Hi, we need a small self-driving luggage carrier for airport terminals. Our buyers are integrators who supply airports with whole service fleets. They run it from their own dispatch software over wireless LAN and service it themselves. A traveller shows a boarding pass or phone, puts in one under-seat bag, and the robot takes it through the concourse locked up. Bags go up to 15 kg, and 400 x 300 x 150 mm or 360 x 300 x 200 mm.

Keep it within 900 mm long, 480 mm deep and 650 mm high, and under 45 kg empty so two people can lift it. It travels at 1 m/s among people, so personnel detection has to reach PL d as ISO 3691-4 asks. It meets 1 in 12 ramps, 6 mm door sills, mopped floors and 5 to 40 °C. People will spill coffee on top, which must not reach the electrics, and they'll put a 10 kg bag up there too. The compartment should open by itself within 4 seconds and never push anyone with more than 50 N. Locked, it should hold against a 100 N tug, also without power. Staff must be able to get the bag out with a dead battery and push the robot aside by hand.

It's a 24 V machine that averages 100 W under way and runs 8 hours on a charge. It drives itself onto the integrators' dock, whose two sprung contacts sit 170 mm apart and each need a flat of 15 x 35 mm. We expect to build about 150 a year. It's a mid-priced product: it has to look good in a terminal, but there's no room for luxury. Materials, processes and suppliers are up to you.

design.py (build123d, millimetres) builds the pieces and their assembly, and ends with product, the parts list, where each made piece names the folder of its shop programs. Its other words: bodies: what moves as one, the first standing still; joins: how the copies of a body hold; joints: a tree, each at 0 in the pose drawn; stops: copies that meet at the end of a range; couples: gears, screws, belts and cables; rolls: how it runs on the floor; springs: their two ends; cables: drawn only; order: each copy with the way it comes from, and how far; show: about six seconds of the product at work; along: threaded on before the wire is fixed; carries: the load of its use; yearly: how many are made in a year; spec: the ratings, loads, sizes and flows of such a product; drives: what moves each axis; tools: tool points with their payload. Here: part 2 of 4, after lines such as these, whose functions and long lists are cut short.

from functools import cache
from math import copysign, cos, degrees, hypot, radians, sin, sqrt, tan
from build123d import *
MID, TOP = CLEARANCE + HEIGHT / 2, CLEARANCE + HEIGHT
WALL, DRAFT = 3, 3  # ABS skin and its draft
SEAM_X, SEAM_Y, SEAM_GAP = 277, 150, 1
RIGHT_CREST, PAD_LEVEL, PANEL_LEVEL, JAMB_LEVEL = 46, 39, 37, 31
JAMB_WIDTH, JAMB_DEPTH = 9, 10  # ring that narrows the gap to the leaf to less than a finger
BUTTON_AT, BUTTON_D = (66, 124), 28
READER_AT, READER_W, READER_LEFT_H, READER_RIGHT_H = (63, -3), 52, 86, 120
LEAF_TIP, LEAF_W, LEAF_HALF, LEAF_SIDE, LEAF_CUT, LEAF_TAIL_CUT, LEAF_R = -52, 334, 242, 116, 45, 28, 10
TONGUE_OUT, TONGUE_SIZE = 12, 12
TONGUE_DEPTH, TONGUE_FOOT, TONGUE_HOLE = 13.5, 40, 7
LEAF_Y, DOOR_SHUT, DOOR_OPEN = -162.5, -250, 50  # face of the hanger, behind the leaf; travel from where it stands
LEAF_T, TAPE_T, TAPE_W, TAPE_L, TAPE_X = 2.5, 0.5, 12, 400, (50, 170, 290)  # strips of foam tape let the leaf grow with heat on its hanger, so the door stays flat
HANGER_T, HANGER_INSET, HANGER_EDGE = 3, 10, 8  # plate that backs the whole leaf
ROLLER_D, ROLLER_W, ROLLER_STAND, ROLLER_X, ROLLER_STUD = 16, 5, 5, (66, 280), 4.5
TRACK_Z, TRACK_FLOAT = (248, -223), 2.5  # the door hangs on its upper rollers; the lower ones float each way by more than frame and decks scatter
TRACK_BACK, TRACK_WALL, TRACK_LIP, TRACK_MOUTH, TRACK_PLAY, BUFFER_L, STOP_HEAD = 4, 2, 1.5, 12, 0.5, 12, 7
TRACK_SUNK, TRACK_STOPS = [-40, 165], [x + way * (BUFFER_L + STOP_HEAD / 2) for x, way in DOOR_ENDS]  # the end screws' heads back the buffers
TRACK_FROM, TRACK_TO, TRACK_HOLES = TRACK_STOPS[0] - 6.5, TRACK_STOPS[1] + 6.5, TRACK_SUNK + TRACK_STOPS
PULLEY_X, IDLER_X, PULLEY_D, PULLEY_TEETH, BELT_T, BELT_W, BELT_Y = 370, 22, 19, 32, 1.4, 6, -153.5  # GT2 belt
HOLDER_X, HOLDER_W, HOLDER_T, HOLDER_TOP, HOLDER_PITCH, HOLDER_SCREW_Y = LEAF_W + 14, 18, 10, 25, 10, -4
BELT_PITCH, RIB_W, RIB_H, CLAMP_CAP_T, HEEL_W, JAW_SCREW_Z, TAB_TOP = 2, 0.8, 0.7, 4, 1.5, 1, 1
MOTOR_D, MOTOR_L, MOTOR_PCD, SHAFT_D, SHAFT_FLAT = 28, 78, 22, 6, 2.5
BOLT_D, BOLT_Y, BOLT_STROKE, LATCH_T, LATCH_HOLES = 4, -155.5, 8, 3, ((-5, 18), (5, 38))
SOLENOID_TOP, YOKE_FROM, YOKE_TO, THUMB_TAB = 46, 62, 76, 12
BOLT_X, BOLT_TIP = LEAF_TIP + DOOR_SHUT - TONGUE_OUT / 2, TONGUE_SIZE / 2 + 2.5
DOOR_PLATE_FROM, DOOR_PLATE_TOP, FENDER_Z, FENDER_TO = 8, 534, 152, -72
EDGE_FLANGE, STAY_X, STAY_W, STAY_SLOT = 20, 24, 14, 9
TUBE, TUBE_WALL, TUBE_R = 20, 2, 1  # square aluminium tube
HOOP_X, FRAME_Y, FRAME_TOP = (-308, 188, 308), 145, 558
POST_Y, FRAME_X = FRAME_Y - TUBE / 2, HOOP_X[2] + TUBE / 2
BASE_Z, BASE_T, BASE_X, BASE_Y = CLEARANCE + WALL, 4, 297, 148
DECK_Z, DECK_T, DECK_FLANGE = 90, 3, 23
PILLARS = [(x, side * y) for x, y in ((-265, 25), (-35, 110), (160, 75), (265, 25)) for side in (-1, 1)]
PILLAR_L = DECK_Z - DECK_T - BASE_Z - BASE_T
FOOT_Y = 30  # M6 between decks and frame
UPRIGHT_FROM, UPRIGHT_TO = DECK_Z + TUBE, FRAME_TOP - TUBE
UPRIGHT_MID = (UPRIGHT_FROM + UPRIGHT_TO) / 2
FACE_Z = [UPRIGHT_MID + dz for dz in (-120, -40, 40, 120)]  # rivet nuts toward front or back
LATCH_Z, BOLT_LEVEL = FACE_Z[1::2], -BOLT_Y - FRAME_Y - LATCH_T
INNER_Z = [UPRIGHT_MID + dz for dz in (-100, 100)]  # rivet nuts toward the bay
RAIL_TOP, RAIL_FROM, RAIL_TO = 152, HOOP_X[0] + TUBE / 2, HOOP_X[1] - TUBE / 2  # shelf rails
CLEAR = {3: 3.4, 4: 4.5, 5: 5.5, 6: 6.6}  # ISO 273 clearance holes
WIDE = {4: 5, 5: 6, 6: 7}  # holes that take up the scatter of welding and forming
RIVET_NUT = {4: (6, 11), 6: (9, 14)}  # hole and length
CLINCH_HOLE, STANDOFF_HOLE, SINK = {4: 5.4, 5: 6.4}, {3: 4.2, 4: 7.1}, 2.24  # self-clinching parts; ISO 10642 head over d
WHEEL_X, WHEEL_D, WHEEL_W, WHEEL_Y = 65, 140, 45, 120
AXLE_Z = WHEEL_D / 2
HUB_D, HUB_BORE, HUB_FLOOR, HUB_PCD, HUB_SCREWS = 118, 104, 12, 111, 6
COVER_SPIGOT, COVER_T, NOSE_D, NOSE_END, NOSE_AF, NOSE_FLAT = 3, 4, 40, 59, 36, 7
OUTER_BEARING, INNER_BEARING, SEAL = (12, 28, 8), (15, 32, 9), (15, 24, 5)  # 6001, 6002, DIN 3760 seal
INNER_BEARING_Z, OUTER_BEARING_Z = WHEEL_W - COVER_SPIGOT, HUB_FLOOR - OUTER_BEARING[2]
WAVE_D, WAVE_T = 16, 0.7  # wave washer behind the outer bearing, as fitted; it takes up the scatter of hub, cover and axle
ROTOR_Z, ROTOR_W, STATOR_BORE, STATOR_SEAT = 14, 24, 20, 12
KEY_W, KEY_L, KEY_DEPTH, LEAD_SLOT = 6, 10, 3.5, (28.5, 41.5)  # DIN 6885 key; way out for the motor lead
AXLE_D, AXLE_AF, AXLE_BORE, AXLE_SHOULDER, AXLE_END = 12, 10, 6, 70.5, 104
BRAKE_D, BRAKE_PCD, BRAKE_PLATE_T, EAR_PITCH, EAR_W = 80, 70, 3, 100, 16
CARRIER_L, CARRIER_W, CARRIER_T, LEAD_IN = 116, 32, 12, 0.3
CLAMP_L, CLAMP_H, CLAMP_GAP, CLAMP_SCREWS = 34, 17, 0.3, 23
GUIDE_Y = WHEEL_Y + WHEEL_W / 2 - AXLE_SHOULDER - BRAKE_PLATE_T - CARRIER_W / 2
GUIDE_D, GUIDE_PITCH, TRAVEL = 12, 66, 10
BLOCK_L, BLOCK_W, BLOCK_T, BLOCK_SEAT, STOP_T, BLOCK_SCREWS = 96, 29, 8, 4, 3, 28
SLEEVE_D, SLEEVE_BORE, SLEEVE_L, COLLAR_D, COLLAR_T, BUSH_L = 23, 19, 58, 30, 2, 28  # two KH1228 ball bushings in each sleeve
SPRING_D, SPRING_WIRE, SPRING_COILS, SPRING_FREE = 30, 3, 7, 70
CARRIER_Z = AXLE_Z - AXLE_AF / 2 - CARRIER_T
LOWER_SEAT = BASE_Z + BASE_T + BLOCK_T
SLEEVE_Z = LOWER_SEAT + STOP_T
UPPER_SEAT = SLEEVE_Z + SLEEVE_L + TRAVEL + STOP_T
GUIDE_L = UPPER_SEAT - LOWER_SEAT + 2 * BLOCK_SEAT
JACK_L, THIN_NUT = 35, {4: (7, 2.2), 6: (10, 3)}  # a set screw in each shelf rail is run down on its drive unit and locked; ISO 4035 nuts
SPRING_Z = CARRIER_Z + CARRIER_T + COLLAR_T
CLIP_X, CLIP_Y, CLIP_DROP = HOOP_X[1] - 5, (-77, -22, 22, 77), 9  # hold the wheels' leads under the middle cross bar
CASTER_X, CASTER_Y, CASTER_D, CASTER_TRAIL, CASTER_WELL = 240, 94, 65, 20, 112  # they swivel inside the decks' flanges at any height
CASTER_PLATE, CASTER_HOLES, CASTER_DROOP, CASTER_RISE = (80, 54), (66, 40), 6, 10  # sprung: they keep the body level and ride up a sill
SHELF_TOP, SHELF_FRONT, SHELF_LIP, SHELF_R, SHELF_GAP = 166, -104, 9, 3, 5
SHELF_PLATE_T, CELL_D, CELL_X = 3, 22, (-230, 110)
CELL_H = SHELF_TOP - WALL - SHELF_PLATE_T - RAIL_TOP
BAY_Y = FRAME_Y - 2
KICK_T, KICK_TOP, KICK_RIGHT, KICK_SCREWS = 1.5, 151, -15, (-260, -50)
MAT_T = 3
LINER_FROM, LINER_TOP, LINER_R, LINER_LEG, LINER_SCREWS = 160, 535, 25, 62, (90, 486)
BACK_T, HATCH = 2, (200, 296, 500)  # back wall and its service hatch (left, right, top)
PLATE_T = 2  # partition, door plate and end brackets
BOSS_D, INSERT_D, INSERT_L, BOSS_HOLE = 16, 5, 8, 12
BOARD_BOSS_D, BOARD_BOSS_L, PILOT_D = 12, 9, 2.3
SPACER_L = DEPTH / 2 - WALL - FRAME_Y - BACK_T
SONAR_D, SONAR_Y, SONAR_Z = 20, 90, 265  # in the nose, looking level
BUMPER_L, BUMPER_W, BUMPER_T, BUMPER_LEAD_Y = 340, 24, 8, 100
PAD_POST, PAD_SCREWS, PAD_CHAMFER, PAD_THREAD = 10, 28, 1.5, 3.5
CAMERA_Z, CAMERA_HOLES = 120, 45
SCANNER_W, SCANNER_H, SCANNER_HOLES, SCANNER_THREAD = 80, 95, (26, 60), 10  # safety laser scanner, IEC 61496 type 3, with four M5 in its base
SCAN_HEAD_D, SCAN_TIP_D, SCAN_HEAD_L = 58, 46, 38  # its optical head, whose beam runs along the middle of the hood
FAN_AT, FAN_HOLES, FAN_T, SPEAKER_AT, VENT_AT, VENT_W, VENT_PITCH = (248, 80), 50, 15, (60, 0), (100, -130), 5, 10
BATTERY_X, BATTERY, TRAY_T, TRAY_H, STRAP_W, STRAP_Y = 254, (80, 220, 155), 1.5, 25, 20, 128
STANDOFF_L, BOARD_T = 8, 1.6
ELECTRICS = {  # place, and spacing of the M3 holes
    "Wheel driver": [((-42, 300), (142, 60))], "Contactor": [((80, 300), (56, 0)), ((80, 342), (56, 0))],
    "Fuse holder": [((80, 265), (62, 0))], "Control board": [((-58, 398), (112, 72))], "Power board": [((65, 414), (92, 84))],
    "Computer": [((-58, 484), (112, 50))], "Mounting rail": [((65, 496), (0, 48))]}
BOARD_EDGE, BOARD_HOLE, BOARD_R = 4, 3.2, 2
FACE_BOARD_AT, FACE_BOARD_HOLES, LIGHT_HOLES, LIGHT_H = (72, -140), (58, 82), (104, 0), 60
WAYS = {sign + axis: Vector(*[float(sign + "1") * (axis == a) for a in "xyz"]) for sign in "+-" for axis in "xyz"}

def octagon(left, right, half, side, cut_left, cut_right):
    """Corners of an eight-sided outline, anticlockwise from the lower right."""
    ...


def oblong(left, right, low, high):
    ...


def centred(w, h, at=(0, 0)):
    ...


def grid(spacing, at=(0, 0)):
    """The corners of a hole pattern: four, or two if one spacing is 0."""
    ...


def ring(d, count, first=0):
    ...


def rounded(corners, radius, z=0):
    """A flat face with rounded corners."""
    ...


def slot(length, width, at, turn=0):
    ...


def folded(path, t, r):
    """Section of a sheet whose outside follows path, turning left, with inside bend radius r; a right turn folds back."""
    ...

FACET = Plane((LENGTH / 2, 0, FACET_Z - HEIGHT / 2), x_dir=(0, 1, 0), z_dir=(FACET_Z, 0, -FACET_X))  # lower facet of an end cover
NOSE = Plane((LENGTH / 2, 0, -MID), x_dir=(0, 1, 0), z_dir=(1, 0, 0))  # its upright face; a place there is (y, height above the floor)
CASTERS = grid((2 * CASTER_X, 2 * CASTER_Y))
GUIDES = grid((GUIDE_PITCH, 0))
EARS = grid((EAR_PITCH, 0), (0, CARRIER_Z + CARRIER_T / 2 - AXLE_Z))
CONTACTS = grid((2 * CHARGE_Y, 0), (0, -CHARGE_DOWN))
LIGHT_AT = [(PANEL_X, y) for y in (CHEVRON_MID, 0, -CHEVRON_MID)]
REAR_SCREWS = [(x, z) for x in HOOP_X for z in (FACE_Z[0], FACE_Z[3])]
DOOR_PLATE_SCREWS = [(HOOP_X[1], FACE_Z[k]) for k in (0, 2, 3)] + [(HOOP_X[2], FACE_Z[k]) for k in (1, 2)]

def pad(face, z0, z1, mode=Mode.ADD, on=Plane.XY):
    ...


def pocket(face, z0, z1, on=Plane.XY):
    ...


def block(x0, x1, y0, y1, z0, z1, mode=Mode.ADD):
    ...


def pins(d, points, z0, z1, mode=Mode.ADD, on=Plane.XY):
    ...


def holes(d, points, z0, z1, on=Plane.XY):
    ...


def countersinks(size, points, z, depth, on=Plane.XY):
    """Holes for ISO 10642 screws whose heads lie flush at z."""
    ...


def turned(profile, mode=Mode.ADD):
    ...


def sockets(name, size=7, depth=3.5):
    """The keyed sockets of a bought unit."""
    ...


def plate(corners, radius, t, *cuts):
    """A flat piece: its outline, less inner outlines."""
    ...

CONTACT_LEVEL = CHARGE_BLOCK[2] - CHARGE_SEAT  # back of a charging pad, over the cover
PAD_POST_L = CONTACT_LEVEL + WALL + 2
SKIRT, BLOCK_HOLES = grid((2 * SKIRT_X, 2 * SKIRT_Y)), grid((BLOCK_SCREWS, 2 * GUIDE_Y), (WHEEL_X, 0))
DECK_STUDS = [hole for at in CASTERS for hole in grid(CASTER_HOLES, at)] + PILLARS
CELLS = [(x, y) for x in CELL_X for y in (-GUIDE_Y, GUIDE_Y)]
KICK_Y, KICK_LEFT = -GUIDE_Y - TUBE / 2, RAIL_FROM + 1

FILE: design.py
def make_kick_panel():
    with BuildPart() as panel:
        pad(folded([(KICK_RIGHT, -BAY_Y), (KICK_RIGHT, KICK_Y), (KICK_LEFT, KICK_Y), (KICK_LEFT, -BAY_Y)], KICK_T, KICK_T), DECK_Z + 0.5, KICK_TOP)
        holes(WIDE[4], [(x, RAIL_TOP - TUBE / 2) for x in KICK_SCREWS], -KICK_Y, KICK_T - KICK_Y, Plane.XZ)
    return panel.part


def make_mat():
    return plate(oblong(KICK_LEFT + 3, KICK_RIGHT - 3, -SEAM_Y - 4, KICK_Y - 3), 3, MAT_T)


def make_liner():
    right = RAIL_TO - PLATE_T
    with BuildPart() as liner:
        pad(folded([(right, LINER_TOP - LINER_LEG), (right, LINER_TOP), (RAIL_FROM, LINER_TOP), (RAIL_FROM, LINER_FROM)], WALL, LINER_R), -BAY_Y, BAY_Y, on=Plane.XZ)
        holes(WIDE[4], [(y, z) for y in (-POST_Y, POST_Y) for z in INNER_Z], RAIL_FROM, RAIL_FROM + WALL, Plane.YZ)
        holes(WIDE[4], grid((2 * LINER_SCREWS[0], 0), (0, LINER_SCREWS[1])), right - WALL, right, Plane.YZ)
        pocket(rounded(oblong(DOOR_PLATE_FROM - 3, STAY_X + 10, -SEAM_Y, EDGE_FLANGE - FRAME_Y + 1), 3), LINER_TOP - WALL, LINER_TOP)  # for the door plate's flange
    return liner.part


def make_back_wall():
    left, right, top = HATCH
    low = RAIL_TOP + 4
    with BuildPart() as wall:
        pad(rounded([(-FRAME_X, low), (left, low), (left, top), (right, top), (right, low), (FRAME_X, low), (FRAME_X, UPRIGHT_TO + 6), (-FRAME_X, UPRIGHT_TO + 6)], 5), 0, BACK_T)
        holes(WIDE[4], REAR_SCREWS, 0, BACK_T)
    return wall.part


# ---- Door. Its pieces are drawn as on the access face: x from the leaf's tip, z forward.

ROLLERS = [(x, y) for y in (TRACK_Z[0] - TRACK_FLOAT, TRACK_Z[1]) for x in ROLLER_X]
BELT_R = PULLEY_D / 2 + BELT_T / 2
TRACK_GAP, TRACK_DEPTH = ROLLER_D + 2 * TRACK_FLOAT, TRACK_BACK + ROLLER_W + 2 * TRACK_PLAY + TRACK_LIP
HOLDER_SCREWS, JAW_SCREWS = [grid((HOLDER_PITCH, 0), (0, at)) for at in (HOLDER_SCREW_Y, JAW_SCREW_Z)]
JAW_Y, JAW_FRONT, MAGNET_Z = PULLEY_D / 2, HANGER_T + WALL, -5.5


def make_door_leaf():
    return plate(octagon(0, LEAF_W, LEAF_HALF, LEAF_SIDE, LEAF_CUT, LEAF_TAIL_CUT), LEAF_R, LEAF_T)


def make_leaf_tape():
    return plate(centred(TAPE_W, TAPE_L), 0, TAPE_T)


def make_hanger():
    tail, tab, notch = LEAF_W - HANGER_INSET, HOLDER_X + HOLDER_W / 2, TONGUE_FOOT / 2 + 1
    corners = [(x, max(y, TRACK_Z[1] - HANGER_EDGE)) for x, y in octagon(HANGER_INSET, tail, TRACK_Z[0] - TRACK_FLOAT + HANGER_EDGE, LEAF_SIDE, LEAF_CUT, LEAF_TAIL_CUT)]
    corners[6:6] = [(HANGER_INSET, notch), (TONGUE_FOOT + 1, notch), (TONGUE_FOOT + 1, -notch), (HANGER_INSET, -notch)]
    corners[2:2] = [(tail, TAB_TOP - HOLDER_W), (tab, TAB_TOP - HOLDER_W), (tab, TAB_TOP), (tail, TAB_TOP)]
    with BuildPart() as hanger:
        pad(rounded(corners, 4), -HANGER_T, 0)
        holes(CLINCH_HOLE[4], ROLLERS, -HANGER_T, 0)
        holes(CLEAR[3], [(HOLDER_X + x, y) for x, y in HOLDER_SCREWS], -HANGER_T, 0)
    return hanger.part


def make_belt_holder():
    """Lower jaw of the belt clamp: nine ribs stand between the belt's teeth. It reaches forward over the hanger's tab, to take the cap's screws."""
    step, half = TAB_TOP + 0.5, HOLDER_W / 2
    with BuildPart() as holder:
        block(-half, half, 2 - JAW_Y, JAW_Y, -HOLDER_T, 0)
        block(-half, half, step, JAW_Y, 0, JAW_FRONT)
        for k in range(-4, 5):
            pad(slot(2 * RIB_H, RIB_W, (k * BELT_PITCH, JAW_Y), 90), -HOLDER_T, -2.5)
        holes(PILOT_D, HOLDER_SCREWS, -HOLDER_T, 0)
        holes(PILOT_D, JAW_SCREWS, -JAW_Y, 0, Plane.XZ)
    return holder.part


def make_belt_cap():
    """Rests on its heel and on the belt's back, so its screws squeeze the teeth into the ribs whatever the print's scatter; its boss carries the magnet."""
    under, half = JAW_Y + BELT_T, HOLDER_W / 2
    with BuildPart() as cap:
        block(-half, half, under, under + CLAMP_CAP_T, -HOLDER_T, JAW_FRONT)
        block(-half, half, JAW_Y, under, JAW_FRONT - HEEL_W, JAW_FRONT)
        pins(8.6, [(0, MAGNET_Z)], -HOLDER_TOP, -under, on=Plane.XZ)
        holes(6.2, [(0, MAGNET_Z)], -HOLDER_TOP, 3 - HOLDER_TOP, Plane.XZ)
        holes(CLEAR[3], JAW_SCREWS, -under - CLAMP_CAP_T, -under, Plane.XZ)
    return cap.part


def make_latch_tongue():
    with BuildPart() as tongue:
        pad(rounded(oblong(-TONGUE_OUT, HANGER_INSET - 1, -TONGUE_SIZE / 2, TONGUE_SIZE / 2), 2), -TONGUE_DEPTH, 0)
        pad(rounded(oblong(5, TONGUE_FOOT, -TONGUE_FOOT / 2, TONGUE_FOOT / 2), 4), -HANGER_T, 0)
        holes(TONGUE_HOLE, [(-TONGUE_OUT / 2, LEAF_Y - TAPE_T - BOLT_Y)], -TONGUE_SIZE, TONGUE_SIZE, Plane.XZ)
    return tongue.part


def track_section():
    """The height from the middle along the first axis; the depth from the back along the second."""
    half, deep = TRACK_GAP / 2, TRACK_DEPTH - TRACK_LIP
    side = [(half + TRACK_WALL, 0), (half + TRACK_WALL, TRACK_DEPTH), (TRACK_MOUTH / 2, TRACK_DEPTH), (TRACK_MOUTH / 2, deep), (half, deep), (half, TRACK_BACK)]
    return side + [(-y, z) for y, z in reversed(side)]


def make_track():
    with BuildPart() as track:
        pad(rounded(track_section(), 0), TRACK_FROM, TRACK_TO, on=Plane.YZ)
        countersinks(4, [(x, 0) for x in TRACK_SUNK], TRACK_BACK, TRACK_BACK)
        holes(CLEAR[4], [(x, 0) for x in TRACK_STOPS], 0, TRACK_BACK)
    return track.part


def make_buffer():
    return plate(centred(BUFFER_L, ROLLER_D), 2, ROLLER_W)


def make_door_plate():
    """Carries the door's drive and shields the bay from it; its foot is the near wheel's fender. Like the door it takes its height from the top rail,
    so its other screws stand in slots"""
    front, hoop, foot = -FRAME_Y - PLATE_T, HOOP_X[1] + TUBE / 2, FENDER_Z + 2 * PLATE_T
    tip, low, high = PULLEY_X + MOTOR_D / 2 + 2, FACE_Z[1] - 12, FACE_Z[2] + 12
    edge, flat = DOOR_PLATE_FROM, DOOR_PLATE_FROM + 2 * PLATE_T + 1
    with BuildPart() as piece:
        pad(rounded([(KICK_RIGHT + 1, foot + 1), (RAIL_TO - 3, foot + 1), (RAIL_TO - 3, foot + 20), (hoop, foot + 20), (hoop, low), (FRAME_X, low), (FRAME_X, MID - 20), (tip, MID - 20),
                     (tip, MID + 44), (FRAME_X, MID + 44), (FRAME_X, high), (hoop, high), (hoop, DOOR_PLATE_TOP), (flat, DOOR_PLATE_TOP),
                     (flat, foot + 14), (KICK_RIGHT + 1, foot + 14)], 3), FRAME_Y, -front, on=Plane.XZ)
        pad(folded([(front, foot + 6), (front, FENDER_Z), (FENDER_TO, FENDER_Z)], PLATE_T, PLATE_T), KICK_RIGHT + 1, RAIL_TO - 3, on=Plane.YZ)
        pad(rounded(oblong(STAY_X - TUBE / 2, STAY_X + TUBE / 2, FENDER_TO - 5, TUBE / 2 - GUIDE_Y), 3), FENDER_Z, FENDER_Z + PLATE_T)
        pad(folded([(edge, front + EDGE_FLANGE), (edge, front), (flat + 3, front)], PLATE_T, PLATE_T), foot + 2 * EDGE_FLANGE, DOOR_PLATE_TOP - 4)
        pad(folded([(STAY_X + 7, UPRIGHT_TO), (edge, UPRIGHT_TO), (edge, DOOR_PLATE_TOP - 8)], PLATE_T, PLATE_T), -front - EDGE_FLANGE, STAY_W - front - EDGE_FLANGE, on=Plane.XZ)
        holes(WIDE[4], [(STAY_X, -POST_Y)], UPRIGHT_TO - PLATE_T, UPRIGHT_TO)
        pocket(slot(STAY_SLOT, WIDE[4], (STAY_X, -GUIDE_Y), 90), FENDER_Z, FENDER_Z + PLATE_T)
        for place in DOOR_PLATE_SCREWS:
            pocket(slot(STAY_SLOT, WIDE[4], place, 90), FRAME_Y, -front, Plane.XZ)
        holes(CLEAR[3], grid((0, MOTOR_PCD), (PULLEY_X, MID)), FRAME_Y, -front, Plane.XZ)
        holes(12.2, [(PULLEY_X, MID)], FRAME_Y, -front, Plane.XZ)
        pocket(slot(10, CLEAR[4], (IDLER_X, MID)), FRAME_Y, -front, Plane.XZ)
    return piece.part


def make_latch_plate():
    with BuildPart() as piece:
        pad(rounded(oblong(-TUBE / 2, TUBE / 2, LATCH_Z[0] - MID - 8, LATCH_Z[1] - MID + 8), 3), 0, LATCH_T)
        holes(WIDE[4], [(0, z - MID) for z in LATCH_Z], 0, LATCH_T)
        countersinks(3, [(-x, y) for x, y in LATCH_HOLES], 0, LATCH_T, Plane((0, 0, 0), x_dir=(-1, 0, 0), z_dir=(0, 0, -1)))
    return piece.part


# ---- Hub motor and suspension. Bearing seats are N7 in the hub, which turns, and g6 on the standing axle, where the inner rings slide on

OUTER_SEAT, INNER_SEAT, KEYWAY_W = OUTER_BEARING[1] - 0.02, INNER_BEARING[1] - 0.02, KEY_W - 0.03
SLIP, WAVE_Z = 0.01, HUB_FLOOR + WAVE_T
AXLE_PROFILE = [(AXLE_BORE, OUTER_BEARING_Z), (OUTER_BEARING[0] - SLIP, OUTER_BEARING_Z, 0.5), (OUTER_BEARING[0] - SLIP, WAVE_Z), (WAVE_D, WAVE_Z), (WAVE_D, ROTOR_Z),
                (STATOR_BORE - 0.03, ROTOR_Z, 0.5), (STATOR_BORE - 0.03, ROTOR_Z + STATOR_SEAT), (24, ROTOR_Z + STATOR_SEAT), (24, ROTOR_Z + STATOR_SEAT + 2),
                (19, ROTOR_Z + STATOR_SEAT + 2), (19, INNER_BEARING_Z), (INNER_BEARING[0] - SLIP, INNER_BEARING_Z), (INNER_BEARING[0] - SLIP, AXLE_SHOULDER, 0.5),
                (AXLE_D - 0.03, AXLE_SHOULDER), (AXLE_D - 0.03, AXLE_END, 0.5), (AXLE_BORE, AXLE_END)]
HUB_PROFILE = [(0, 0), (HUB_D, 0, 1), (HUB_D, WHEEL_W, 0.5), (HUB_BORE, WHEEL_W, 0.5), (HUB_BORE, ROTOR_Z), (HUB_BORE - 4, ROTOR_Z), (HUB_BORE - 4, HUB_FLOOR),
               (OUTER_SEAT, HUB_FLOOR, 0.5), (OUTER_SEAT, OUTER_BEARING_Z), (24, OUTER_BEARING_Z), (24, OUTER_BEARING_Z - 1.5), (0, OUTER_BEARING_Z - 1.5)]
COVER_PROFILE = [(INNER_SEAT, INNER_BEARING_Z, 0.5), (HUB_BORE - 0.1, INNER_BEARING_Z, 0.5), (HUB_BORE - 0.1, WHEEL_W), (HUB_D, WHEEL_W), (HUB_D, WHEEL_W + COVER_T, 0.5),
                 (NOSE_D, WHEEL_W + COVER_T), (NOSE_D, NOSE_END, 0.5), (SEAL[1], NOSE_END, 0.5), (SEAL[1], INNER_BEARING_Z + INNER_BEARING[2] + 1),
                 (28, INNER_BEARING_Z + INNER_BEARING[2] + 1), (28, INNER_BEARING_Z + INNER_BEARING[2]), (INNER_SEAT, INNER_BEARING_Z + INNER_BEARING[2])]
SEAT_FROM, COLLAR_Z = CARRIER_Z - SLEEVE_Z, SPRING_Z - COLLAR_T - SLEEVE_Z
SLEEVE_PROFILE = [(SLEEVE_BORE, 0, 0.3), (SLEEVE_D - 0.2, 0, 0.5), (SLEEVE_D - 0.2, SEAT_FROM - 1), (SLEEVE_D + 0.04, SEAT_FROM), (SLEEVE_D + 0.04, COLLAR_Z), (COLLAR_D, COLLAR_Z),
                  (COLLAR_D, COLLAR_Z + COLLAR_T), (SLEEVE_D, COLLAR_Z + COLLAR_T), (SLEEVE_D, SLEEVE_L, 0.5), (SLEEVE_BORE, SLEEVE_L, 0.3)]

GUIDE_FIT, GUIDE_THREAD, GUIDE_DRILL = GUIDE_D - 0.04, 15, 19  # M6 in both ends
GUIDE_PROFILE = [(GUIDE_FIT, 0, 0.5), (GUIDE_FIT, GUIDE_L, 0.5), (6, GUIDE_L), (6, GUIDE_L - GUIDE_THREAD), (5, GUIDE_L - GUIDE_THREAD), (5, GUIDE_L - GUIDE_DRILL),
                 (0, GUIDE_L - GUIDE_DRILL - 1.5), (0, GUIDE_DRILL + 1.5), (5, GUIDE_DRILL), (5, GUIDE_THREAD), (6, GUIDE_THREAD), (6, 0)]
KEY_Z, HUB_THREAD = ROTOR_Z + STATOR_SEAT / 2, 9


def revolved(profile):
    with BuildPart() as piece:
        turned(profile)
    return piece.part


def make_axle():
    with BuildPart() as axle:
        turned(AXLE_PROFILE)
        for y in (AXLE_AF / 2, -AXLE_AF / 2 - AXLE_D):
            block(-AXLE_D, AXLE_D, y, y + AXLE_D, AXLE_SHOULDER, AXLE_END, Mode.SUBTRACT)
        pocket(slot(KEY_L, KEYWAY_W, (0, KEY_Z), 90), STATOR_BORE / 2 - KEY_DEPTH, STATOR_BORE, Plane.YZ)
        pocket(slot(LEAD_SLOT[1] - LEAD_SLOT[0], AXLE_BORE - 0.4, (0, sum(LEAD_SLOT) / 2), 90), 0, STATOR_BORE, Plane.YZ)
    return axle.part


def make_hub():
    with BuildPart() as hub:
        turned(HUB_PROFILE)
        holes(3, ring(HUB_PCD, HUB_SCREWS), WHEEL_W - HUB_THREAD, WHEEL_W)
        holes(2.5, ring(HUB_PCD, HUB_SCREWS), WHEEL_W - HUB_THREAD - 2, WHEEL_W)
    return hub.part


def make_hub_cover():
    with BuildPart() as cover:
        turned(COVER_PROFILE)
        holes(CLEAR[3], ring(HUB_PCD, HUB_SCREWS), WHEEL_W, WHEEL_W + COVER_T)
        for y in (NOSE_AF / 2, -NOSE_AF / 2 - NOSE_D):  # flats that drive the brake disc
            block(-NOSE_D, NOSE_D, y, y + NOSE_D, NOSE_END - NOSE_FLAT, NOSE_END, Mode.SUBTRACT)
    return cover.part


def double_d(d, across):
    with BuildSketch() as sketch:
        Circle(d / 2)
        Rectangle(d, across, mode=Mode.INTERSECT)
    return sketch.sketch.face()


def make_brake_plate():
    """The axle centres it; two screws draw its ears against the carrier, which takes the brake's torque."""
    with BuildPart() as piece:
        pins(BRAKE_D, [(0, 0)], 0, BRAKE_PLATE_T)
        pad(slot(EAR_PITCH + EAR_W, EAR_W, (0, EARS[0][1])), 0, BRAKE_PLATE_T)
        holes(CLINCH_HOLE[4], EARS, 0, BRAKE_PLATE_T)
        pocket(double_d(AXLE_D + 0.3, AXLE_AF + 0.3), 0, BRAKE_PLATE_T)
        countersinks(3, ring(BRAKE_PCD, 3, 270), BRAKE_PLATE_T, BRAKE_PLATE_T)
    return piece.part


def make_carrier():
    with BuildPart() as carrier:
        pad(rounded(centred(CARRIER_L, CARRIER_W), 4), 0, CARRIER_T)
        holes(SLEEVE_D, GUIDES, 0, CARRIER_T)
        chamfer([edge for edge in carrier.edges().group_by(Axis.Z)[-1].filter_by(GeomType.CIRCLE) if edge.is_closed], LEAD_IN)
        holes(5, grid((CLAMP_SCREWS, 0)), 0, CARRIER_T)
        holes(CLEAR[4], grid((EAR_PITCH, 0), (0, CARRIER_T / 2)), -CARRIER_W / 2, CARRIER_W / 2, Plane.XZ)
    return carrier.part


def make_axle_clamp():
    """Stands CLAMP_GAP clear of the carrier, so that its screws squeeze the axle's flats."""
    with BuildPart() as clamp:
        pad(rounded(centred(CLAMP_L, CARRIER_W), 3), CLAMP_GAP, CLAMP_H)
        pocket(rounded(centred(AXLE_D + 0.2, CARRIER_W), 0), 0, AXLE_AF)
        holes(CLEAR[5], grid((CLAMP_SCREWS, 0)), 0, CLAMP_H)
    return clamp.part


def make_guide_block():
    """Two blocks, screwed to two posts, hold the springs squeezed. The lower one is piloted in the base plate by the heads of its screws;
    the upper one stands clear of the shelf rail, and a jack screw seats it wherever the welded frame lies."""
    with BuildPart() as piece:
        pad(rounded(centred(BLOCK_L, BLOCK_W), 4), 0, BLOCK_T)
        for x, _ in GUIDES:
            with Locations((x, 0, BLOCK_T)):
                CounterBoreHole(CLEAR[6] / 2, GUIDE_D / 2, BLOCK_SEAT, BLOCK_T)
        chamfer([edge for edge in piece.edges().group_by(Axis.Z)[-1].filter_by(GeomType.CIRCLE) if edge.is_closed], LEAD_IN)
        holes(5, grid((BLOCK_SCREWS, 0)), 0, BLOCK_T)
    return piece.part


def make_guide_post():
    return revolved(GUIDE_PROFILE)


def make_sleeve():
    return revolved(SLEEVE_PROFILE)


def tube_ring(bore, d, z0, z1):
    return revolved([(bore, z0), (d, z0), (d, z1), (bore, z1)])


def make_bump_stop():
    """Bonded to its block, clear of the post."""
    return tube_ring(GUIDE_D + 1, SLEEVE_D, 0, STOP_T)


def make_wheel_spring():
    return tube_ring(SPRING_D - 2 * SPRING_WIRE, SPRING_D, 0, UPPER_SEAT - SPRING_Z)


# ---- Circuit boards, bare

BOARDS = {"Power board": ELECTRICS["Power board"][0][1], "Control board": ELECTRICS["Control board"][0][1], "Face board": FACE_BOARD_HOLES, "Light board": LIGHT_HOLES}


def board_size(name):
    w, h = BOARDS[name]
    return w + 2 * BOARD_EDGE, h + 2 * BOARD_EDGE if h else LIGHT_H


def make_board(name):
    with BuildPart() as board:
        pad(rounded(centred(*board_size(name)), BOARD_R), 0, BOARD_T)
        holes(BOARD_HOLE, grid(BOARDS[name]), 0, BOARD_T)
    return board.part


# ---- Standard parts

def screw(profile, d, length, socket=0, deep=0):
    """A head's profile above a shank, with a hexagon socket."""
    with BuildPart() as piece:
        turned([(0, -length), (d, -length, 0.1 * d), *profile, (0, profile[-1][1])])
        if socket:
            pocket(rounded(ring(2 * socket / sqrt(3), 6), 0), profile[-1][1] - deep, profile[-1][1])
    return piece.part


@cache
def make_button_screw(d, length):
    head, high, key = {3: (5.7, 1.65, 2), 4: (7.6, 2.2, 2.5), 5: (9.5, 2.75, 3), 6: (10.5, 3.3, 4)}[d]
    return screw([(d, 0), (head, 0), (head, 0.15 * high), (0.9 * head, 0.4 * high), (0.45 * head, high)], d, length, key, 0.6 * high)


@cache
def make_sunk_screw(d, length):
    return screw([(d, (d - SINK * d) / 2), (SINK * d, 0)], d, length, {3: 2, 4: 2.5}[d], 0.36 * d)


# Every screw that goes into metal has a locking patch on its thread, which is not drawn
BUTTON_SCREWS = {  # ISO 7380, thread and length
    **dict.fromkeys(("Kick screw", "Liner screw", "Plate screw", "Latch screw", "Bracket screw", "Skirt screw", "Partition screw", "Rear screw", "Roof screw", "Cover screw", "End screw",
                     "Stay screw"), (4, 10)),
    **dict.fromkeys(("Motor screw", "Sensor screw", "Unit screw"), (3, 6)), "Hub screw": (3, 10), "Pad screw": (3, 10), "Terminal screw": (4, 8), "Fan screw": (4, 25),
    "Strap screw": (5, 10), "Scanner screw": (5, 10), "Pillar screw": (5, 12), "Deck screw": (6, 16), "Base screw": (5, 12)}
SUNK_SCREWS = {"Solenoid screw": (3, 6), "Brake screw": (3, 8), "Shelf screw": (3, 8), "Track screw": (4, 10)}  # ISO 10642


def make_screw(name):
    return make_button_screw(*BUTTON_SCREWS[name]) if name in BUTTON_SCREWS else make_sunk_screw(*SUNK_SCREWS[name])


def make_cap_screw(d, length):
    head = {4: STOP_HEAD, 5: 8.5, 6: 10}[d]
    return screw([(d, 0), (head, 0), (head, d, 0.4), (head - 1.5, d)], d, length, d - 1, d / 2)


def make_set_screw(d, length):
    return screw([(d, 0)], d, length, d / 2, d / 2)


@cache
def make_tapping_screw(length):
    return revolved([(0, -length), (0.6, -length), (2.9, 2.3 - length), (2.9, 0), (5.5, 0), (5.5, 1.4), (3.6, 2.4), (0, 2.4)])


def hexagon_nut(d, across, high, crown=(), stud=0):
    with BuildPart() as nut:
        pad(rounded(ring(2 * across / sqrt(3), 6), 0), 0, high)
        if crown:
            turned([(0, high), *crown, (0, crown[-1][1])])
        if stud:
            pins(d, [(0, 0)], -stud, 0)
        holes(d, [(0, 0)], high - 12 if stud else 0, high + 1.8)
    return nut.part


def make_lock_nut(d):
    across, hexagon, high = {4: (7, 3.2, 5), 5: (8, 4.7, 6.2)}[d]
    return hexagon_nut(d, across, hexagon, [(across - 0.5, hexagon), (across - 1.6, high)])


def make_thin_nut(d):
    return hexagon_nut(d, *THIN_NUT[d])


def make_dome_nut():
    return hexagon_nut(4, 7, 3.2, [(6.6, 3.2), (6.6, 4.8), (5, 7), (1, 8)])


def make_panel_nut():
    return hexagon_nut(22, 26, 3)


def make_pillar():
    return hexagon_nut(5, 10, PILLAR_L)


def make_spacer():
    return hexagon_nut(4, 8, SPACER_L, stud=9)


def make_rivet_nut(size):
    return tube_ring(size, RIVET_NUT[size][0], -RIVET_NUT[size][1], 0)


CLINCH_H = 2


def make_clinch_nut(size):
    body = {4: 7.9, 5: 8.7}[size]
    return revolved([(size, -0.9), (CLINCH_HOLE[size], -0.9), (CLINCH_HOLE[size], 0), (body, 0), (body, CLINCH_H), (size, CLINCH_H)])


def make_stud(d):
    return revolved([(0, 0), (d, 0), (d, 12, 0.12 * d), (0, 12)])


def make_standoff(d, length):
    return tube_ring(d, STANDOFF_HOLE[d], 0, length)


TERMINAL_WASHER_T, LUG_T = 0.5, 1


def make_terminal_washer():
    return tube_ring(4.3, 9, 0, TERMINAL_WASHER_T)


def make_lug():
    return tube_ring(4.3, PAD_POST, 0, LUG_T)


def make_wave_washer():
    return tube_ring(OUTER_BEARING[0] + 0.2, WAVE_D, HUB_FLOOR, WAVE_Z)


def make_insert():
    return tube_ring(4, INSERT_D, -INSERT_L, 0)


def make_magnet():
    return revolved([(0, 0), (6, 0, 0.2), (6, 3, 0.2), (0, 3)])


def make_bearing_ring(sizes, outer):
    """The row of balls, which holds the rings together, is drawn as a rib of the outer ring in the inner one's raceway"""
    bore, d, width = sizes
    split, half = bore + 0.32 * (d - bore) + 0.1 * outer, 1 - 0.05 * outer
    race = [(split, width), (split, width / 2 + half), (split - 1, width / 2 + half), (split - 1, width / 2 - half), (split, width / 2 - half), (split, 0)]
    return revolved([(d, 0, 0.3), (d, width, 0.3), *race] if outer else [(bore, 0), (bore, width), *race])


def make_key():
    with BuildPart() as key:
        with BuildSketch(Plane.YZ.offset(STATOR_BORE / 2 - KEY_DEPTH)), Locations((0, KEY_Z)):
            SlotOverall(KEY_L, KEY_W, rotation=90)
        extrude(amount=KEY_W)
    return key.part


def make_bush():
    return revolved([(GUIDE_D, 0), (SLEEVE_BORE, 0), (SLEEVE_BORE, BUSH_L), (GUIDE_D, BUSH_L)])


# ---- Bought units of the running gear

def make_tyre():
    with BuildPart() as tyre:
        turned([(HUB_D + 0.04, 0), (WHEEL_D, 0), (WHEEL_D, WHEEL_W), (HUB_D + 0.04, WHEEL_W)])
        fillet([edge for edge in tyre.edges().filter_by(GeomType.CIRCLE) if edge.radius > HUB_D / 2 + 1], 3)
    return tyre.part


def make_rotor():
    with BuildPart() as rotor:
        turned([(HUB_BORE - 7, ROTOR_Z), (HUB_BORE - 0.1, ROTOR_Z), (HUB_BORE - 0.1, ROTOR_Z + ROTOR_W), (HUB_BORE - 7, ROTOR_Z + ROTOR_W)])
        with Locations((0, 0, ROTOR_Z + ROTOR_W / 2)), PolarLocations(HUB_BORE / 2 - 4.5, 30):
            Box(3, 8, ROTOR_W - 4)
    return rotor.part


def make_stator():
    low, high, web = ROTOR_Z + 2, ROTOR_Z + ROTOR_W - 2, ROTOR_Z + 9
    with BuildPart() as stator:
        turned([(STATOR_BORE, ROTOR_Z), (30, ROTOR_Z), (30, low + 1), (56, low + 1), (56, low), (HUB_BORE - 13.2, low), (HUB_BORE - 13.2, high), (56, high), (56, web),
                (30, web), (30, ROTOR_Z + STATOR_SEAT), (STATOR_BORE, ROTOR_Z + STATOR_SEAT)])
        with Locations((0, 0, (low + high) / 2)), PolarLocations(37, 27):  # coils
            Box(12, 6, high - low + 6)
        block(0, STATOR_BORE / 2 - KEY_DEPTH + KEY_W + 0.3, -KEY_W / 2, KEY_W / 2, ROTOR_Z, ROTOR_Z + STATOR_SEAT, Mode.SUBTRACT)
        block(16, 24, -6, 6, web, web + 10)  # terminals of the phases and Hall sensors
    return stator.part


def make_encoder_head():
    with BuildPart() as head:
        block(-6, 6, 16, 26, ROTOR_Z + 9, INNER_BEARING_Z - 3.3)
    return head.part


def make_encoder_ring():
    return tube_ring(36, 48, INNER_BEARING_Z - 2.5, INNER_BEARING_Z)


def make_seal():
    bore, d, width = SEAL
    return revolved([(bore + 0.01, 0), (bore + 2, 0), (bore + 2, width - 1.5), (d - 3, width - 1.5), (d - 3, 0), (d, 0), (d, width), (bore + 1, width), (bore + 0.01, 1)])


DISC_Z = NOSE_END - NOSE_FLAT + 1.5


def make_brake():
    with BuildPart() as brake:
        turned([(46, DISC_Z - 2.2), (BRAKE_D, DISC_Z - 2.2), (BRAKE_D, AXLE_SHOULDER), (26, AXLE_SHOULDER), (26, NOSE_END + 1), (44, NOSE_END + 1),
                (44, DISC_Z + 3.2), (68, DISC_Z + 3.2), (68, DISC_Z - 0.2), (46, DISC_Z - 0.2)])
        holes(3, ring(BRAKE_PCD, 3, 270), AXLE_SHOULDER - 8, AXLE_SHOULDER)
        sockets("Brake")
    return brake.part


def make_brake_disc():
    with BuildPart() as disc:
        pins(66, [(0, 0)], DISC_Z, DISC_Z + 3)
        pocket(double_d(NOSE_D + 0.1, NOSE_AF + 0.1), DISC_Z, DISC_Z + 3)
    return disc.part


CASTER_H, CASTER_PLATE_T = DECK_Z - DECK_T, 2.5
SWIVEL_Z, CASTER_RODS = CASTER_H - 9, grid((0, 34), (-CASTER_TRAIL, 0))
EYE_FROM, EYE_TO, LUG_Z = CASTER_D / 2 - 5, CASTER_D / 2 + 5, SWIVEL_Z - 9  # the axle's eyes slide on two rods, under a spring each


def make_caster_plate():
    with BuildPart() as piece:
        pad(rounded(centred(*CASTER_PLATE), 5), CASTER_H - CASTER_PLATE_T, CASTER_H)
        holes(CLEAR[5], grid(CASTER_HOLES), 0, CASTER_H)
        turned([(0, SWIVEL_Z - 4), (14, SWIVEL_Z - 4), (14, SWIVEL_Z - 2.1), (10, SWIVEL_Z - 2.1), (10, SWIVEL_Z + 2), (34, SWIVEL_Z + 2),
                (34, CASTER_H - CASTER_PLATE_T), (0, CASTER_H - CASTER_PLATE_T)])
    return piece.part


def make_caster_fork():
    with BuildPart() as fork:
        turned([(10.1, SWIVEL_Z - 2), (36, SWIVEL_Z - 2), (36, SWIVEL_Z + 1.9), (10.1, SWIVEL_Z + 1.9)])
        for y in (-13, 10):
            block(-CASTER_TRAIL - 4, 10, y, y + 3, LUG_Z, SWIVEL_Z - 1)
        pins(13, CASTER_RODS, LUG_Z, SWIVEL_Z - 3)
        pins(7, CASTER_RODS, EYE_TO + CASTER_RISE, LUG_Z)
        pins(5, CASTER_RODS, EYE_FROM - CASTER_DROOP, LUG_Z)
        pins(9, CASTER_RODS, EYE_FROM - CASTER_DROOP - 2, EYE_FROM - CASTER_DROOP)
    return fork.part


def make_caster_axle():
    with BuildPart() as axle:
        pins(6, [(-CASTER_TRAIL, CASTER_D / 2)], -13, 13, on=Plane.XZ)
        pins(13, CASTER_RODS, EYE_FROM, EYE_TO)
        holes(5.1, CASTER_RODS, EYE_FROM, EYE_TO)
    return axle.part


def make_caster_spring():
    return tube_ring(8.6, 11, 0, LUG_Z - EYE_TO)


def make_caster_wheel():
    rim = CASTER_D - 12
    return revolved([(6.1, -9.8), (16, -9.8), (16, -6), (rim, -6), (rim, -9), (CASTER_D, -9, 2), (CASTER_D, 9, 2), (rim, 9), (rim, 6), (16, 6), (16, 9.8), (6.1, 9.8)])


# ---- Bought units of the door; z points forward from the face that each is fixed to

def make_roller_stud():
    low = -ROLLER_STAND - ROLLER_W
    return revolved([(0, low), (5, low), (5, -ROLLER_STAND), (6, -ROLLER_STAND), (6, -CLINCH_H), (4, -CLINCH_H), (4, ROLLER_STUD - CLINCH_H, 0.4), (0, ROLLER_STUD - CLINCH_H)])


def make_roller():
    low = -ROLLER_STAND - ROLLER_W
    return revolved([(5.1, low), (ROLLER_D, low, 0.5), (ROLLER_D, -ROLLER_STAND, 0.5), (6.1, -ROLLER_STAND), (6.1, -ROLLER_STAND - 0.1), (5.1, -ROLLER_STAND - 0.1)])


BELT_LEVEL = -BELT_Y - FRAME_Y  # from the back of the door plate
PULLEY_PROFILE = [(25, BELT_LEVEL - 4), (25, BELT_LEVEL - 3.2), (PULLEY_D, BELT_LEVEL - 3.2), (PULLEY_D, BELT_LEVEL + 3.2), (25, BELT_LEVEL + 3.2), (25, BELT_LEVEL + 4)]
SET_SCREW_LEVEL = BELT_LEVEL + 7.5


def make_door_motor():
    with BuildPart() as motor:
        turned([(0, -MOTOR_L), (MOTOR_D - 2, -MOTOR_L, 1), (MOTOR_D - 2, -32), (MOTOR_D, -32), (MOTOR_D, 0), (12, 0), (12, 2), (SHAFT_D + 0.06, 2), (SHAFT_D + 0.06, -8), (0, -8)])
        holes(3, grid((0, MOTOR_PCD)), -6, 0)
        sockets("Door motor", 9)
    return motor.part


def make_motor_shaft():
    with BuildPart() as shaft:
        pins(SHAFT_D, [(0, 0)], -7.9, 20)
        block(SHAFT_FLAT, SHAFT_D, -SHAFT_D, SHAFT_D, 4, 20, Mode.SUBTRACT)
    return shaft.part


def make_pulley():
    with BuildPart() as pulley:
        turned([(SHAFT_D + 0.02, BELT_LEVEL - 4), *PULLEY_PROFILE, (14, BELT_LEVEL + 4), (14, BELT_LEVEL + 11), (SHAFT_D + 0.02, BELT_LEVEL + 11)])
        holes(1.1, ring(PULLEY_D, PULLEY_TEETH), BELT_LEVEL - 3.2, BELT_LEVEL + 3.2)
        holes(3, [(0, SET_SCREW_LEVEL)], 0, 8, Plane.YZ)
    return pulley.part


def make_idler_stud():
    return revolved([(0, -4.5), (4, -4.5), (4, PLATE_T), (9, PLATE_T), (9, BELT_LEVEL - 4.1), (7, BELT_LEVEL - 4.1), (7, BELT_LEVEL + 4), (0, BELT_LEVEL + 4)])


def make_idler():
    return revolved([(7.1, BELT_LEVEL - 4), *PULLEY_PROFILE, (7.1, BELT_LEVEL + 4)])


def make_belt():
    with BuildPart() as belt:
        with BuildSketch():
            SlotCenterToCenter(PULLEY_X - IDLER_X, PULLEY_D + 2 * BELT_T)
            SlotCenterToCenter(PULLEY_X - IDLER_X, PULLEY_D, mode=Mode.SUBTRACT)
        extrude(amount=BELT_W / 2, both=True)
    return belt.part


def make_solenoid():
    with BuildPart() as solenoid:
        pad(rounded(oblong(-8, 8, BOLT_TIP + 2, SOLENOID_TOP), 1), 0, 12)
        block(-8, -5, SOLENOID_TOP - 2, YOKE_TO, 0, 12)  # yoke that anchors the Bowden cable's sheath
        block(-8, 4, YOKE_FROM, YOKE_TO, 0, 12)
        holes(2.2, [(0, BOLT_LEVEL)], 2 - YOKE_TO, 0, Plane.XZ)
        holes(BOLT_D + 0.1, [(0, BOLT_LEVEL)], -36, 0, Plane.XZ)
        holes(6, [(0, BOLT_LEVEL)], -36, BOLT_STROKE - 28, Plane.XZ)
        holes(3, LATCH_HOLES, 0, 4)
        sockets("Solenoid", 6)
    return solenoid.part


def make_bolt():
    """Its tail runs up into the yoke, where the key lock's wire lifts it; the tab frees the door from inside the bay.
    The wire's nipple, whose lost motion lets coil and spring move the bolt freely, is not drawn"""
    tab = SOLENOID_TOP + BOLT_STROKE + 1
    with BuildPart() as bolt:
        pins(BOLT_D, [(0, BOLT_LEVEL)], -36, -BOLT_TIP, on=Plane.XZ)
        chamfer(bolt.edges().sort_by(Axis.Y)[0], 0.8)
        pins(5.9, [(0, BOLT_LEVEL)], -36, -28, on=Plane.XZ)
        pins(2, [(0, BOLT_LEVEL)], 3 - YOKE_TO, -36, on=Plane.XZ)
        pad(slot(THUMB_TAB + 3, 6, ((THUMB_TAB - 3) / 2, BOLT_LEVEL)), -tab - 3, -tab, on=Plane.XZ)
    return bolt.part


# ---- Bought electrics

def unit(name, corners, z0, z1, radius=2, size=7):
    """A boxed unit with its sockets."""
    with BuildPart() as piece:
        pad(rounded(corners, radius), z0, z1)
        sockets(name, size)
    return piece.part


def flanged_unit(name, body, fins=0):
    """A unit on the partition, screwed down by its flange."""
    spacing = ELECTRICS[name][0][1]
    with BuildPart() as piece:
        add(unit(name, centred(*body[:2]), 0, body[2], size=8))
        pad(rounded(centred(spacing[0] + 8, body[1]), 2), 0, BOARD_T)
        holes(CLEAR[3], grid(spacing), 0, BOARD_T)
        if fins:
            with Locations((0, 0, body[2])), GridLocations(6, 0, fins, 1):
                Box(3, body[1] / 3, 12, mode=Mode.SUBTRACT)
    return piece.part


def make_wheel_driver():
    return flanged_unit("Wheel driver", (130, 97, 31), 12)


def make_computer():
    return flanged_unit("Computer", (100, 72, 38), 14)


def make_contactor():
    return flanged_unit("Contactor", (44, 36, 45))


def make_fuse_holder():
    return flanged_unit("Fuse holder", (50, 28, 21))


def make_display():
    return unit("Display", centred(88, 56), -7, 0, size=5)


def make_reader():
    return unit("Reader", centred(READER_W + 2, 70), -13, 0)


def make_antenna():
    return unit("Antenna", centred(60, 20), -1, 0, size=4)


def make_end_switch():
    return unit("End switch", oblong(-10, 10, 0, 7), 0, 7, 1, 4)


def make_battery():
    with BuildPart() as pack:
        pad(rounded(centred(*BATTERY[:2]), 4), 0, BATTERY[2])
        chamfer(pack.edges().group_by(Axis.Z)[0] + pack.edges().group_by(Axis.Z)[-1], 2)
        sockets("Battery", 9, 7)
    return pack.part


RAIL_W, RAIL_H = 35, 7.5  # IEC 60715 top-hat rail
RELAY_W, END_CLAMP_W = 45, 6  # along that rail


def make_mounting_rail():
    spacing = ELECTRICS["Mounting rail"][0][1]
    with BuildPart() as rail:
        pad(folded([(-RAIL_W / 2, RAIL_H - 1), (-13.5, RAIL_H - 1), (-13.5, 0), (13.5, 0), (13.5, RAIL_H - 1), (RAIL_W / 2, RAIL_H - 1)], 1, 0.8), -30, 30, on=Plane.XZ)
        holes(CLEAR[3], grid(spacing), 0, 1)
    return rail.part


def rail_slot():
    """The foot of a unit that is clipped on the rail."""
    block(-RAIL_W / 2, RAIL_W / 2, -RELAY_W, RELAY_W, RAIL_H - 1, RAIL_H, Mode.SUBTRACT)
    block(-15.5, 15.5, -RELAY_W, RELAY_W, 0, RAIL_H, Mode.SUBTRACT)


def make_safety_relay():
    with BuildPart() as relay:
        add(unit("Safety relay", centred(90, RELAY_W), 4, 77, 1))
        rail_slot()
    return relay.part


def make_end_clamp():
    """One on each side of the relay keeps it from sliding on its upright rail; the steel claws are not drawn"""
    with BuildPart() as clamp:
        pad(rounded(centred(44, END_CLAMP_W), 0.5), 4, 35)
        rail_slot()
    return clamp.part


def panel_switch(name, head, depth, body=21):
    """A 22 mm switch: its head stands on the panel at z = 0."""
    with BuildPart() as switch:
        turned([(0, -depth), (body, -depth), (body, -9), (22, -9), (22, 0), *head, (0, head[-1][1])])
        sockets(name, 5, 5)
    return switch.part


def make_blue_button():
    with BuildPart() as button:
        add(panel_switch("Blue button", [(BUTTON_D, 0), (BUTTON_D, 2, 1), (17, 2), (17, 1.2), (15, 1.2), (15, 2)], 17, 17))
        block(10.9, 13, -4, 4, -17, -9, Mode.SUBTRACT)
    return button.part


def make_stop_button():
    return panel_switch("Stop button", [(30, 0), (30, 8), (20, 8), (20, 16), (40, 16), (40, 24), (30, 28)], 45)


def make_reset_button():
    return panel_switch("Reset button", [(28, 0), (28, 5, 1), (19, 5), (19, 7)], 35)


def make_key_barrel(name):
    with BuildPart() as barrel:
        add(panel_switch(name, [(28, 0), (28, 5, 1), (18, 5), (18, 8)], 35))
        block(-1, 1, -4, 4, 0, 8, Mode.SUBTRACT)
    return barrel.part


def make_isolator():
    with BuildPart() as switch:
        turned([(0, -45), (21, -45), (21, -9), (22, -9), (22, 0), (32, 0), (32, 8, 1), (0, 8)])
        pad(rounded(centred(7, 30), 3), 8, 20)
        sockets("Isolator", 5, 5)
    return switch.part


def make_fan():
    with BuildPart() as fan:
        add(unit("Fan", centred(60, 60), -FAN_T, 0, 4, 5))
        for bore in (24, 35, 46):  # finger guard
            turned([(bore, -12), (bore + 8, -12), (bore + 8, -FAN_T), (bore, -FAN_T)], Mode.SUBTRACT)
        with Locations((0, 0, -14)), PolarLocations(0, 2, 45, 180):
            Box(58, 2, 2)
        turned([(24, -12), (56, -12), (56, 0), (24, 0)], Mode.SUBTRACT)
        with Locations((0, 0, -6)), PolarLocations(19, 7):
            Box(19.5, 1.2, 11, rotation=(35, 0, 0))
        holes(4.3, grid((FAN_HOLES, FAN_HOLES)), -FAN_T, 0)
    return fan.part


def make_speaker():
    with BuildPart() as speaker:
        turned([(0, -18), (24, -18), (24, -10), (46, -3), (50, -3), (50, 0), (42, 0), (16, -7), (0, -7)])
        sockets("Speaker", 6)
    return speaker.part


def make_scanner():
    """Hangs head down from the end bracket's flange, which lies on its base at z = 0."""
    with BuildPart() as scanner:
        add(unit("Scanner", centred(SCANNER_W, SCANNER_W), SCAN_HEAD_L - SCANNER_H, 0, 3))
        with Locations((0, 0, SCAN_HEAD_L / 2 - SCANNER_H)):
            Cone(SCAN_TIP_D / 2, SCAN_HEAD_D / 2, SCAN_HEAD_L)
        holes(5, grid(SCANNER_HOLES), -SCANNER_THREAD, 0)
    return scanner.part


def make_depth_camera():
    with BuildPart() as camera:
        pad(rounded(centred(90, 25), 8), 0, 25, on=Plane.YZ)
        holes(9, [(y, 0) for y in (-30, -10, 10, 30)], 23, 25, Plane.YZ)
        holes(3, grid((CAMERA_HOLES, 0)), 0, 6, Plane.YZ)
        sockets("Depth camera")
    return camera.part


def make_sonar():
    with BuildPart() as sonar:
        turned([(0, -12), (SONAR_D, -12, 1), (SONAR_D, 0), (SONAR_D + 4, 0), (SONAR_D + 4, 2, 1), (15, 2), (15, 1.4), (0, 1.4)])
        sockets("Sonar", 6)
    return sonar.part


def make_bumper():
    with BuildPart() as bumper:
        pad(rounded([(-BUMPER_W / 2, 0), (BUMPER_W / 2, 0), (BUMPER_W / 2 - 3, BUMPER_T), (3 - BUMPER_W / 2, BUMPER_T)], 3), -BUMPER_L / 2, BUMPER_L / 2, on=Plane.YZ)
        sockets("Bumper", 7, 7)
    return bumper.part


def make_cable_clip():
    with BuildPart() as clip:
        pad(rounded([(-8, 0), (-4.5, -CLIP_DROP - 5), (4.5, -CLIP_DROP - 5), (8, 0)], 0.5), -4, 4, on=Plane.YZ)
        holes(5.4, [(0, -CLIP_DROP)], -4, 4, Plane.YZ)
    return clip.part


def make_load_cell():
    with BuildPart() as cell:
        turned([(0, -8), (4, -8), (4, 0), (CELL_D, 0), (CELL_D, CELL_H - 0.5), (9, CELL_H - 0.5), (9, CELL_H), (3, CELL_H), (3, 1.5), (0, 1.5)])
        sockets("Load cell", 5)
    return cell.part


# ---- Where every copy stands

def at(x, y, z, way="+z"):
    return Plane((x, y, z), z_dir=WAYS[way]).location


def facing(x, y, z):
    """A frame that looks forward, as the access face does."""
    return Pos(x, y, z) * Plane.XZ.location


def each(frames, places):
    return [frame * place for frame in frames for place in places]


def spots(points, z=0, way="+z"):
    return [at(x, y, z, way) for x, y in points]


FLIP = Rot(180, 0, 0)

FACE, DOOR, BELT = facing(0, -SEAM_Y, MID), facing(LEAF_TIP, LEAF_Y, MID), facing(0, -FRAME_Y, MID)
REAR = Plane((0, SEAM_Y, MID), x_dir=(1, 0, 0), z_dir=(0, 1, 0)).location
PARTITION = Pos(RAIL_TO - PLATE_T, 0, 0) * Plane.YZ.location
LATCH = facing(BOLT_X, -FRAME_Y, MID)
ENDS = [Rot(0, 0, 180), Location()]  # left, right
FACETS, NOSES = [each(ENDS, [Pos(0, 0, MID) * face.location]) for face in (FACET, NOSE)]
SIDES = [Pos(WHEEL_X, 0, 0) * Rot(0, 0, turn) for turn in (0, 180)]  # near, far
HUBS = each(SIDES, [Plane((0, -WHEEL_Y - WHEEL_W / 2, AXLE_Z), x_dir=(-1, 0, 0), z_dir=(0, 1, 0)).location])
CARRIERS = each(SIDES, [Pos(0, -GUIDE_Y, 0)])
POSTS = each(CARRIERS, [Pos(p) for p in GUIDES])
HOLDER, JAMB = DOOR * Pos(HOLDER_X, 0, -HANGER_T), FACE * Pos(0, 0, JAMB_LEVEL - WALL - JAMB_DEPTH)
TRACKS = [facing(0, -FRAME_Y, MID + z) for z in TRACK_Z]
LIGHTS = [FACE * Pos(*place, PAD_LEVEL - WALL - BOARD_BOSS_L - BOARD_T) for place in LIGHT_AT]
FACE_BOARD = FACE * Pos(*FACE_BOARD_AT, PANEL_LEVEL - WALL - BOARD_BOSS_L - BOARD_T)
BOARD_SEATS = each(LIGHTS, spots(grid(LIGHT_HOLES), way="-z")) + each([FACE_BOARD], spots(grid(FACE_BOARD_HOLES), way="-z"))
PADS = each(FACETS[1:], spots(CONTACTS))
TERMINALS = each(PADS, [at(0, 0, CONTACT_LEVEL - PAD_POST_L, "-z")])
STRAP = grid((0, 2 * STRAP_Y), (BATTERY_X, 0))
LINER_TOPS = grid((2 * LINER_SCREWS[0], 0), (0, LINER_SCREWS[1]))

PLACES = {
    "Upright": [Pos(x, y, UPRIGHT_MID) * Rot(180 * (y > 0), 180 * (x > 0), 0) for x in HOOP_X for y in (-POST_Y, POST_Y)],
    "Foot bar": [facing(x, 0, DECK_Z + TUBE / 2) for x in HOOP_X],
    "Cross bar": [facing(x, 0, RAIL_TOP - TUBE / 2) for x in HOOP_X[:2]] + [facing(x, 0, FRAME_TOP - TUBE / 2) for x in HOOP_X],
    "Top rail": [Pos(0, y, FRAME_TOP - TUBE / 2) * Plane.YZ.location for y in (-POST_Y, POST_Y)],
    "Shelf rail": [Pos((RAIL_FROM + RAIL_TO) / 2, y, RAIL_TOP - TUBE / 2) * Plane.YZ.location for y in (-GUIDE_Y, GUIDE_Y)],
    "Left deck": [Pos(0, 0, DECK_Z)], "Right deck": [Pos(0, 0, DECK_Z)], "Base plate": [Pos(0, 0, BASE_Z)],
    "Stud": spots(DECK_STUDS, DECK_Z, "-z"), "Caster nut": spots(DECK_STUDS[:16], CASTER_H - CASTER_PLATE_T, "-z"),
    **dict.fromkeys(("Caster plate", "Caster fork", "Caster axle"), [Pos(p) for p in CASTERS]), "Caster spring": each(spots(CASTERS), spots(CASTER_RODS, EYE_TO)),
    "Caster wheel": [facing(x - CASTER_TRAIL, y, CASTER_D / 2) for x, y in CASTERS],
    "Pillar": spots(PILLARS, BASE_Z + BASE_T), "Pillar screw": spots(PILLARS, BASE_Z, "-z"),
    "Deck screw": spots([(x, y) for x in HOOP_X for y in (-FOOT_Y, FOOT_Y)], DECK_Z - DECK_T, "-z"),
    **dict.fromkeys(("Axle", "Key", "Stator", "Encoder head", "Encoder ring", "Wave washer", "Hub", "Hub cover", "Rotor", "Tyre", "Brake", "Brake disc"), HUBS),
    **dict.fromkeys(("Outer bearing cone", "Outer bearing cup"), each(HUBS, [Pos(0, 0, OUTER_BEARING_Z)])),
    **dict.fromkeys(("Inner bearing cone", "Inner bearing cup"), each(HUBS, [Pos(0, 0, INNER_BEARING_Z)])),
    "Seal": each(HUBS, [Pos(0, 0, NOSE_END - SEAL[2])]), "Hub screw": each(HUBS, spots(ring(HUB_PCD, HUB_SCREWS), WHEEL_W + COVER_T)),
    "Brake plate": each(HUBS, [Pos(0, 0, AXLE_SHOULDER)]), "Brake screw": each(HUBS, spots(ring(BRAKE_PCD, 3, 270), AXLE_SHOULDER + BRAKE_PLATE_T)),
    "Ear nut": each(HUBS, spots(EARS, AXLE_SHOULDER, "-z")), "Ear screw": each(HUBS, spots(EARS, AXLE_SHOULDER + BRAKE_PLATE_T + CARRIER_W)),
    "Carrier": each(CARRIERS, [Pos(0, 0, CARRIER_Z)]), "Axle clamp": each(CARRIERS, [Pos(0, 0, CARRIER_Z + CARRIER_T)]),
    "Clamp screw": each(CARRIERS, spots(grid((CLAMP_SCREWS, 0)), CARRIER_Z + CARRIER_T + CLAMP_H)),
    "Sleeve": each(POSTS, [Pos(0, 0, SLEEVE_Z)]), "Bush": each(POSTS, [at(0, 0, SLEEVE_Z + BUSH_L, "-z"), at(0, 0, SLEEVE_Z + SLEEVE_L - BUSH_L)]),
    "Guide post": each(POSTS, [Pos(0, 0, LOWER_SEAT - BLOCK_SEAT)]), "Wheel spring": each(POSTS, [Pos(0, 0, SPRING_Z)]),
    "Bump stop": each(POSTS, [at(0, 0, LOWER_SEAT + STOP_T, "-z"), at(0, 0, UPPER_SEAT - STOP_T)]),
    "Guide block": each(CARRIERS, [Pos(0, 0, LOWER_SEAT - BLOCK_T), Pos(0, 0, UPPER_SEAT + BLOCK_T) * FLIP]),
    "Post screw": each(POSTS, [at(0, 0, LOWER_SEAT - BLOCK_T, "-z"), at(0, 0, UPPER_SEAT + BLOCK_T)]), "Base screw": spots(BLOCK_HOLES, BASE_Z, "-z"),
    "Jack screw": each(CARRIERS, [Pos(0, 0, UPPER_SEAT + BLOCK_T + JACK_L)]), "Jack nut": each(CARRIERS, [Pos(0, 0, RAIL_TOP)]),
    "Cable clip": [Pos(CLIP_X, y, RAIL_TOP - TUBE) for y in CLIP_Y],
    "Kick panel": [Location()], "Kick screw": [at(x, KICK_Y - KICK_T, RAIL_TOP - TUBE / 2, "-y") for x in KICK_SCREWS], "Mat": [Pos(0, 0, DECK_Z)],
    "Load cell": [Pos(x, y, RAIL_TOP) * Rot(0, 0, 180 * (y > 0)) for x, y in CELLS], "Shelf screw": spots(CELLS, SHELF_TOP - WALL),
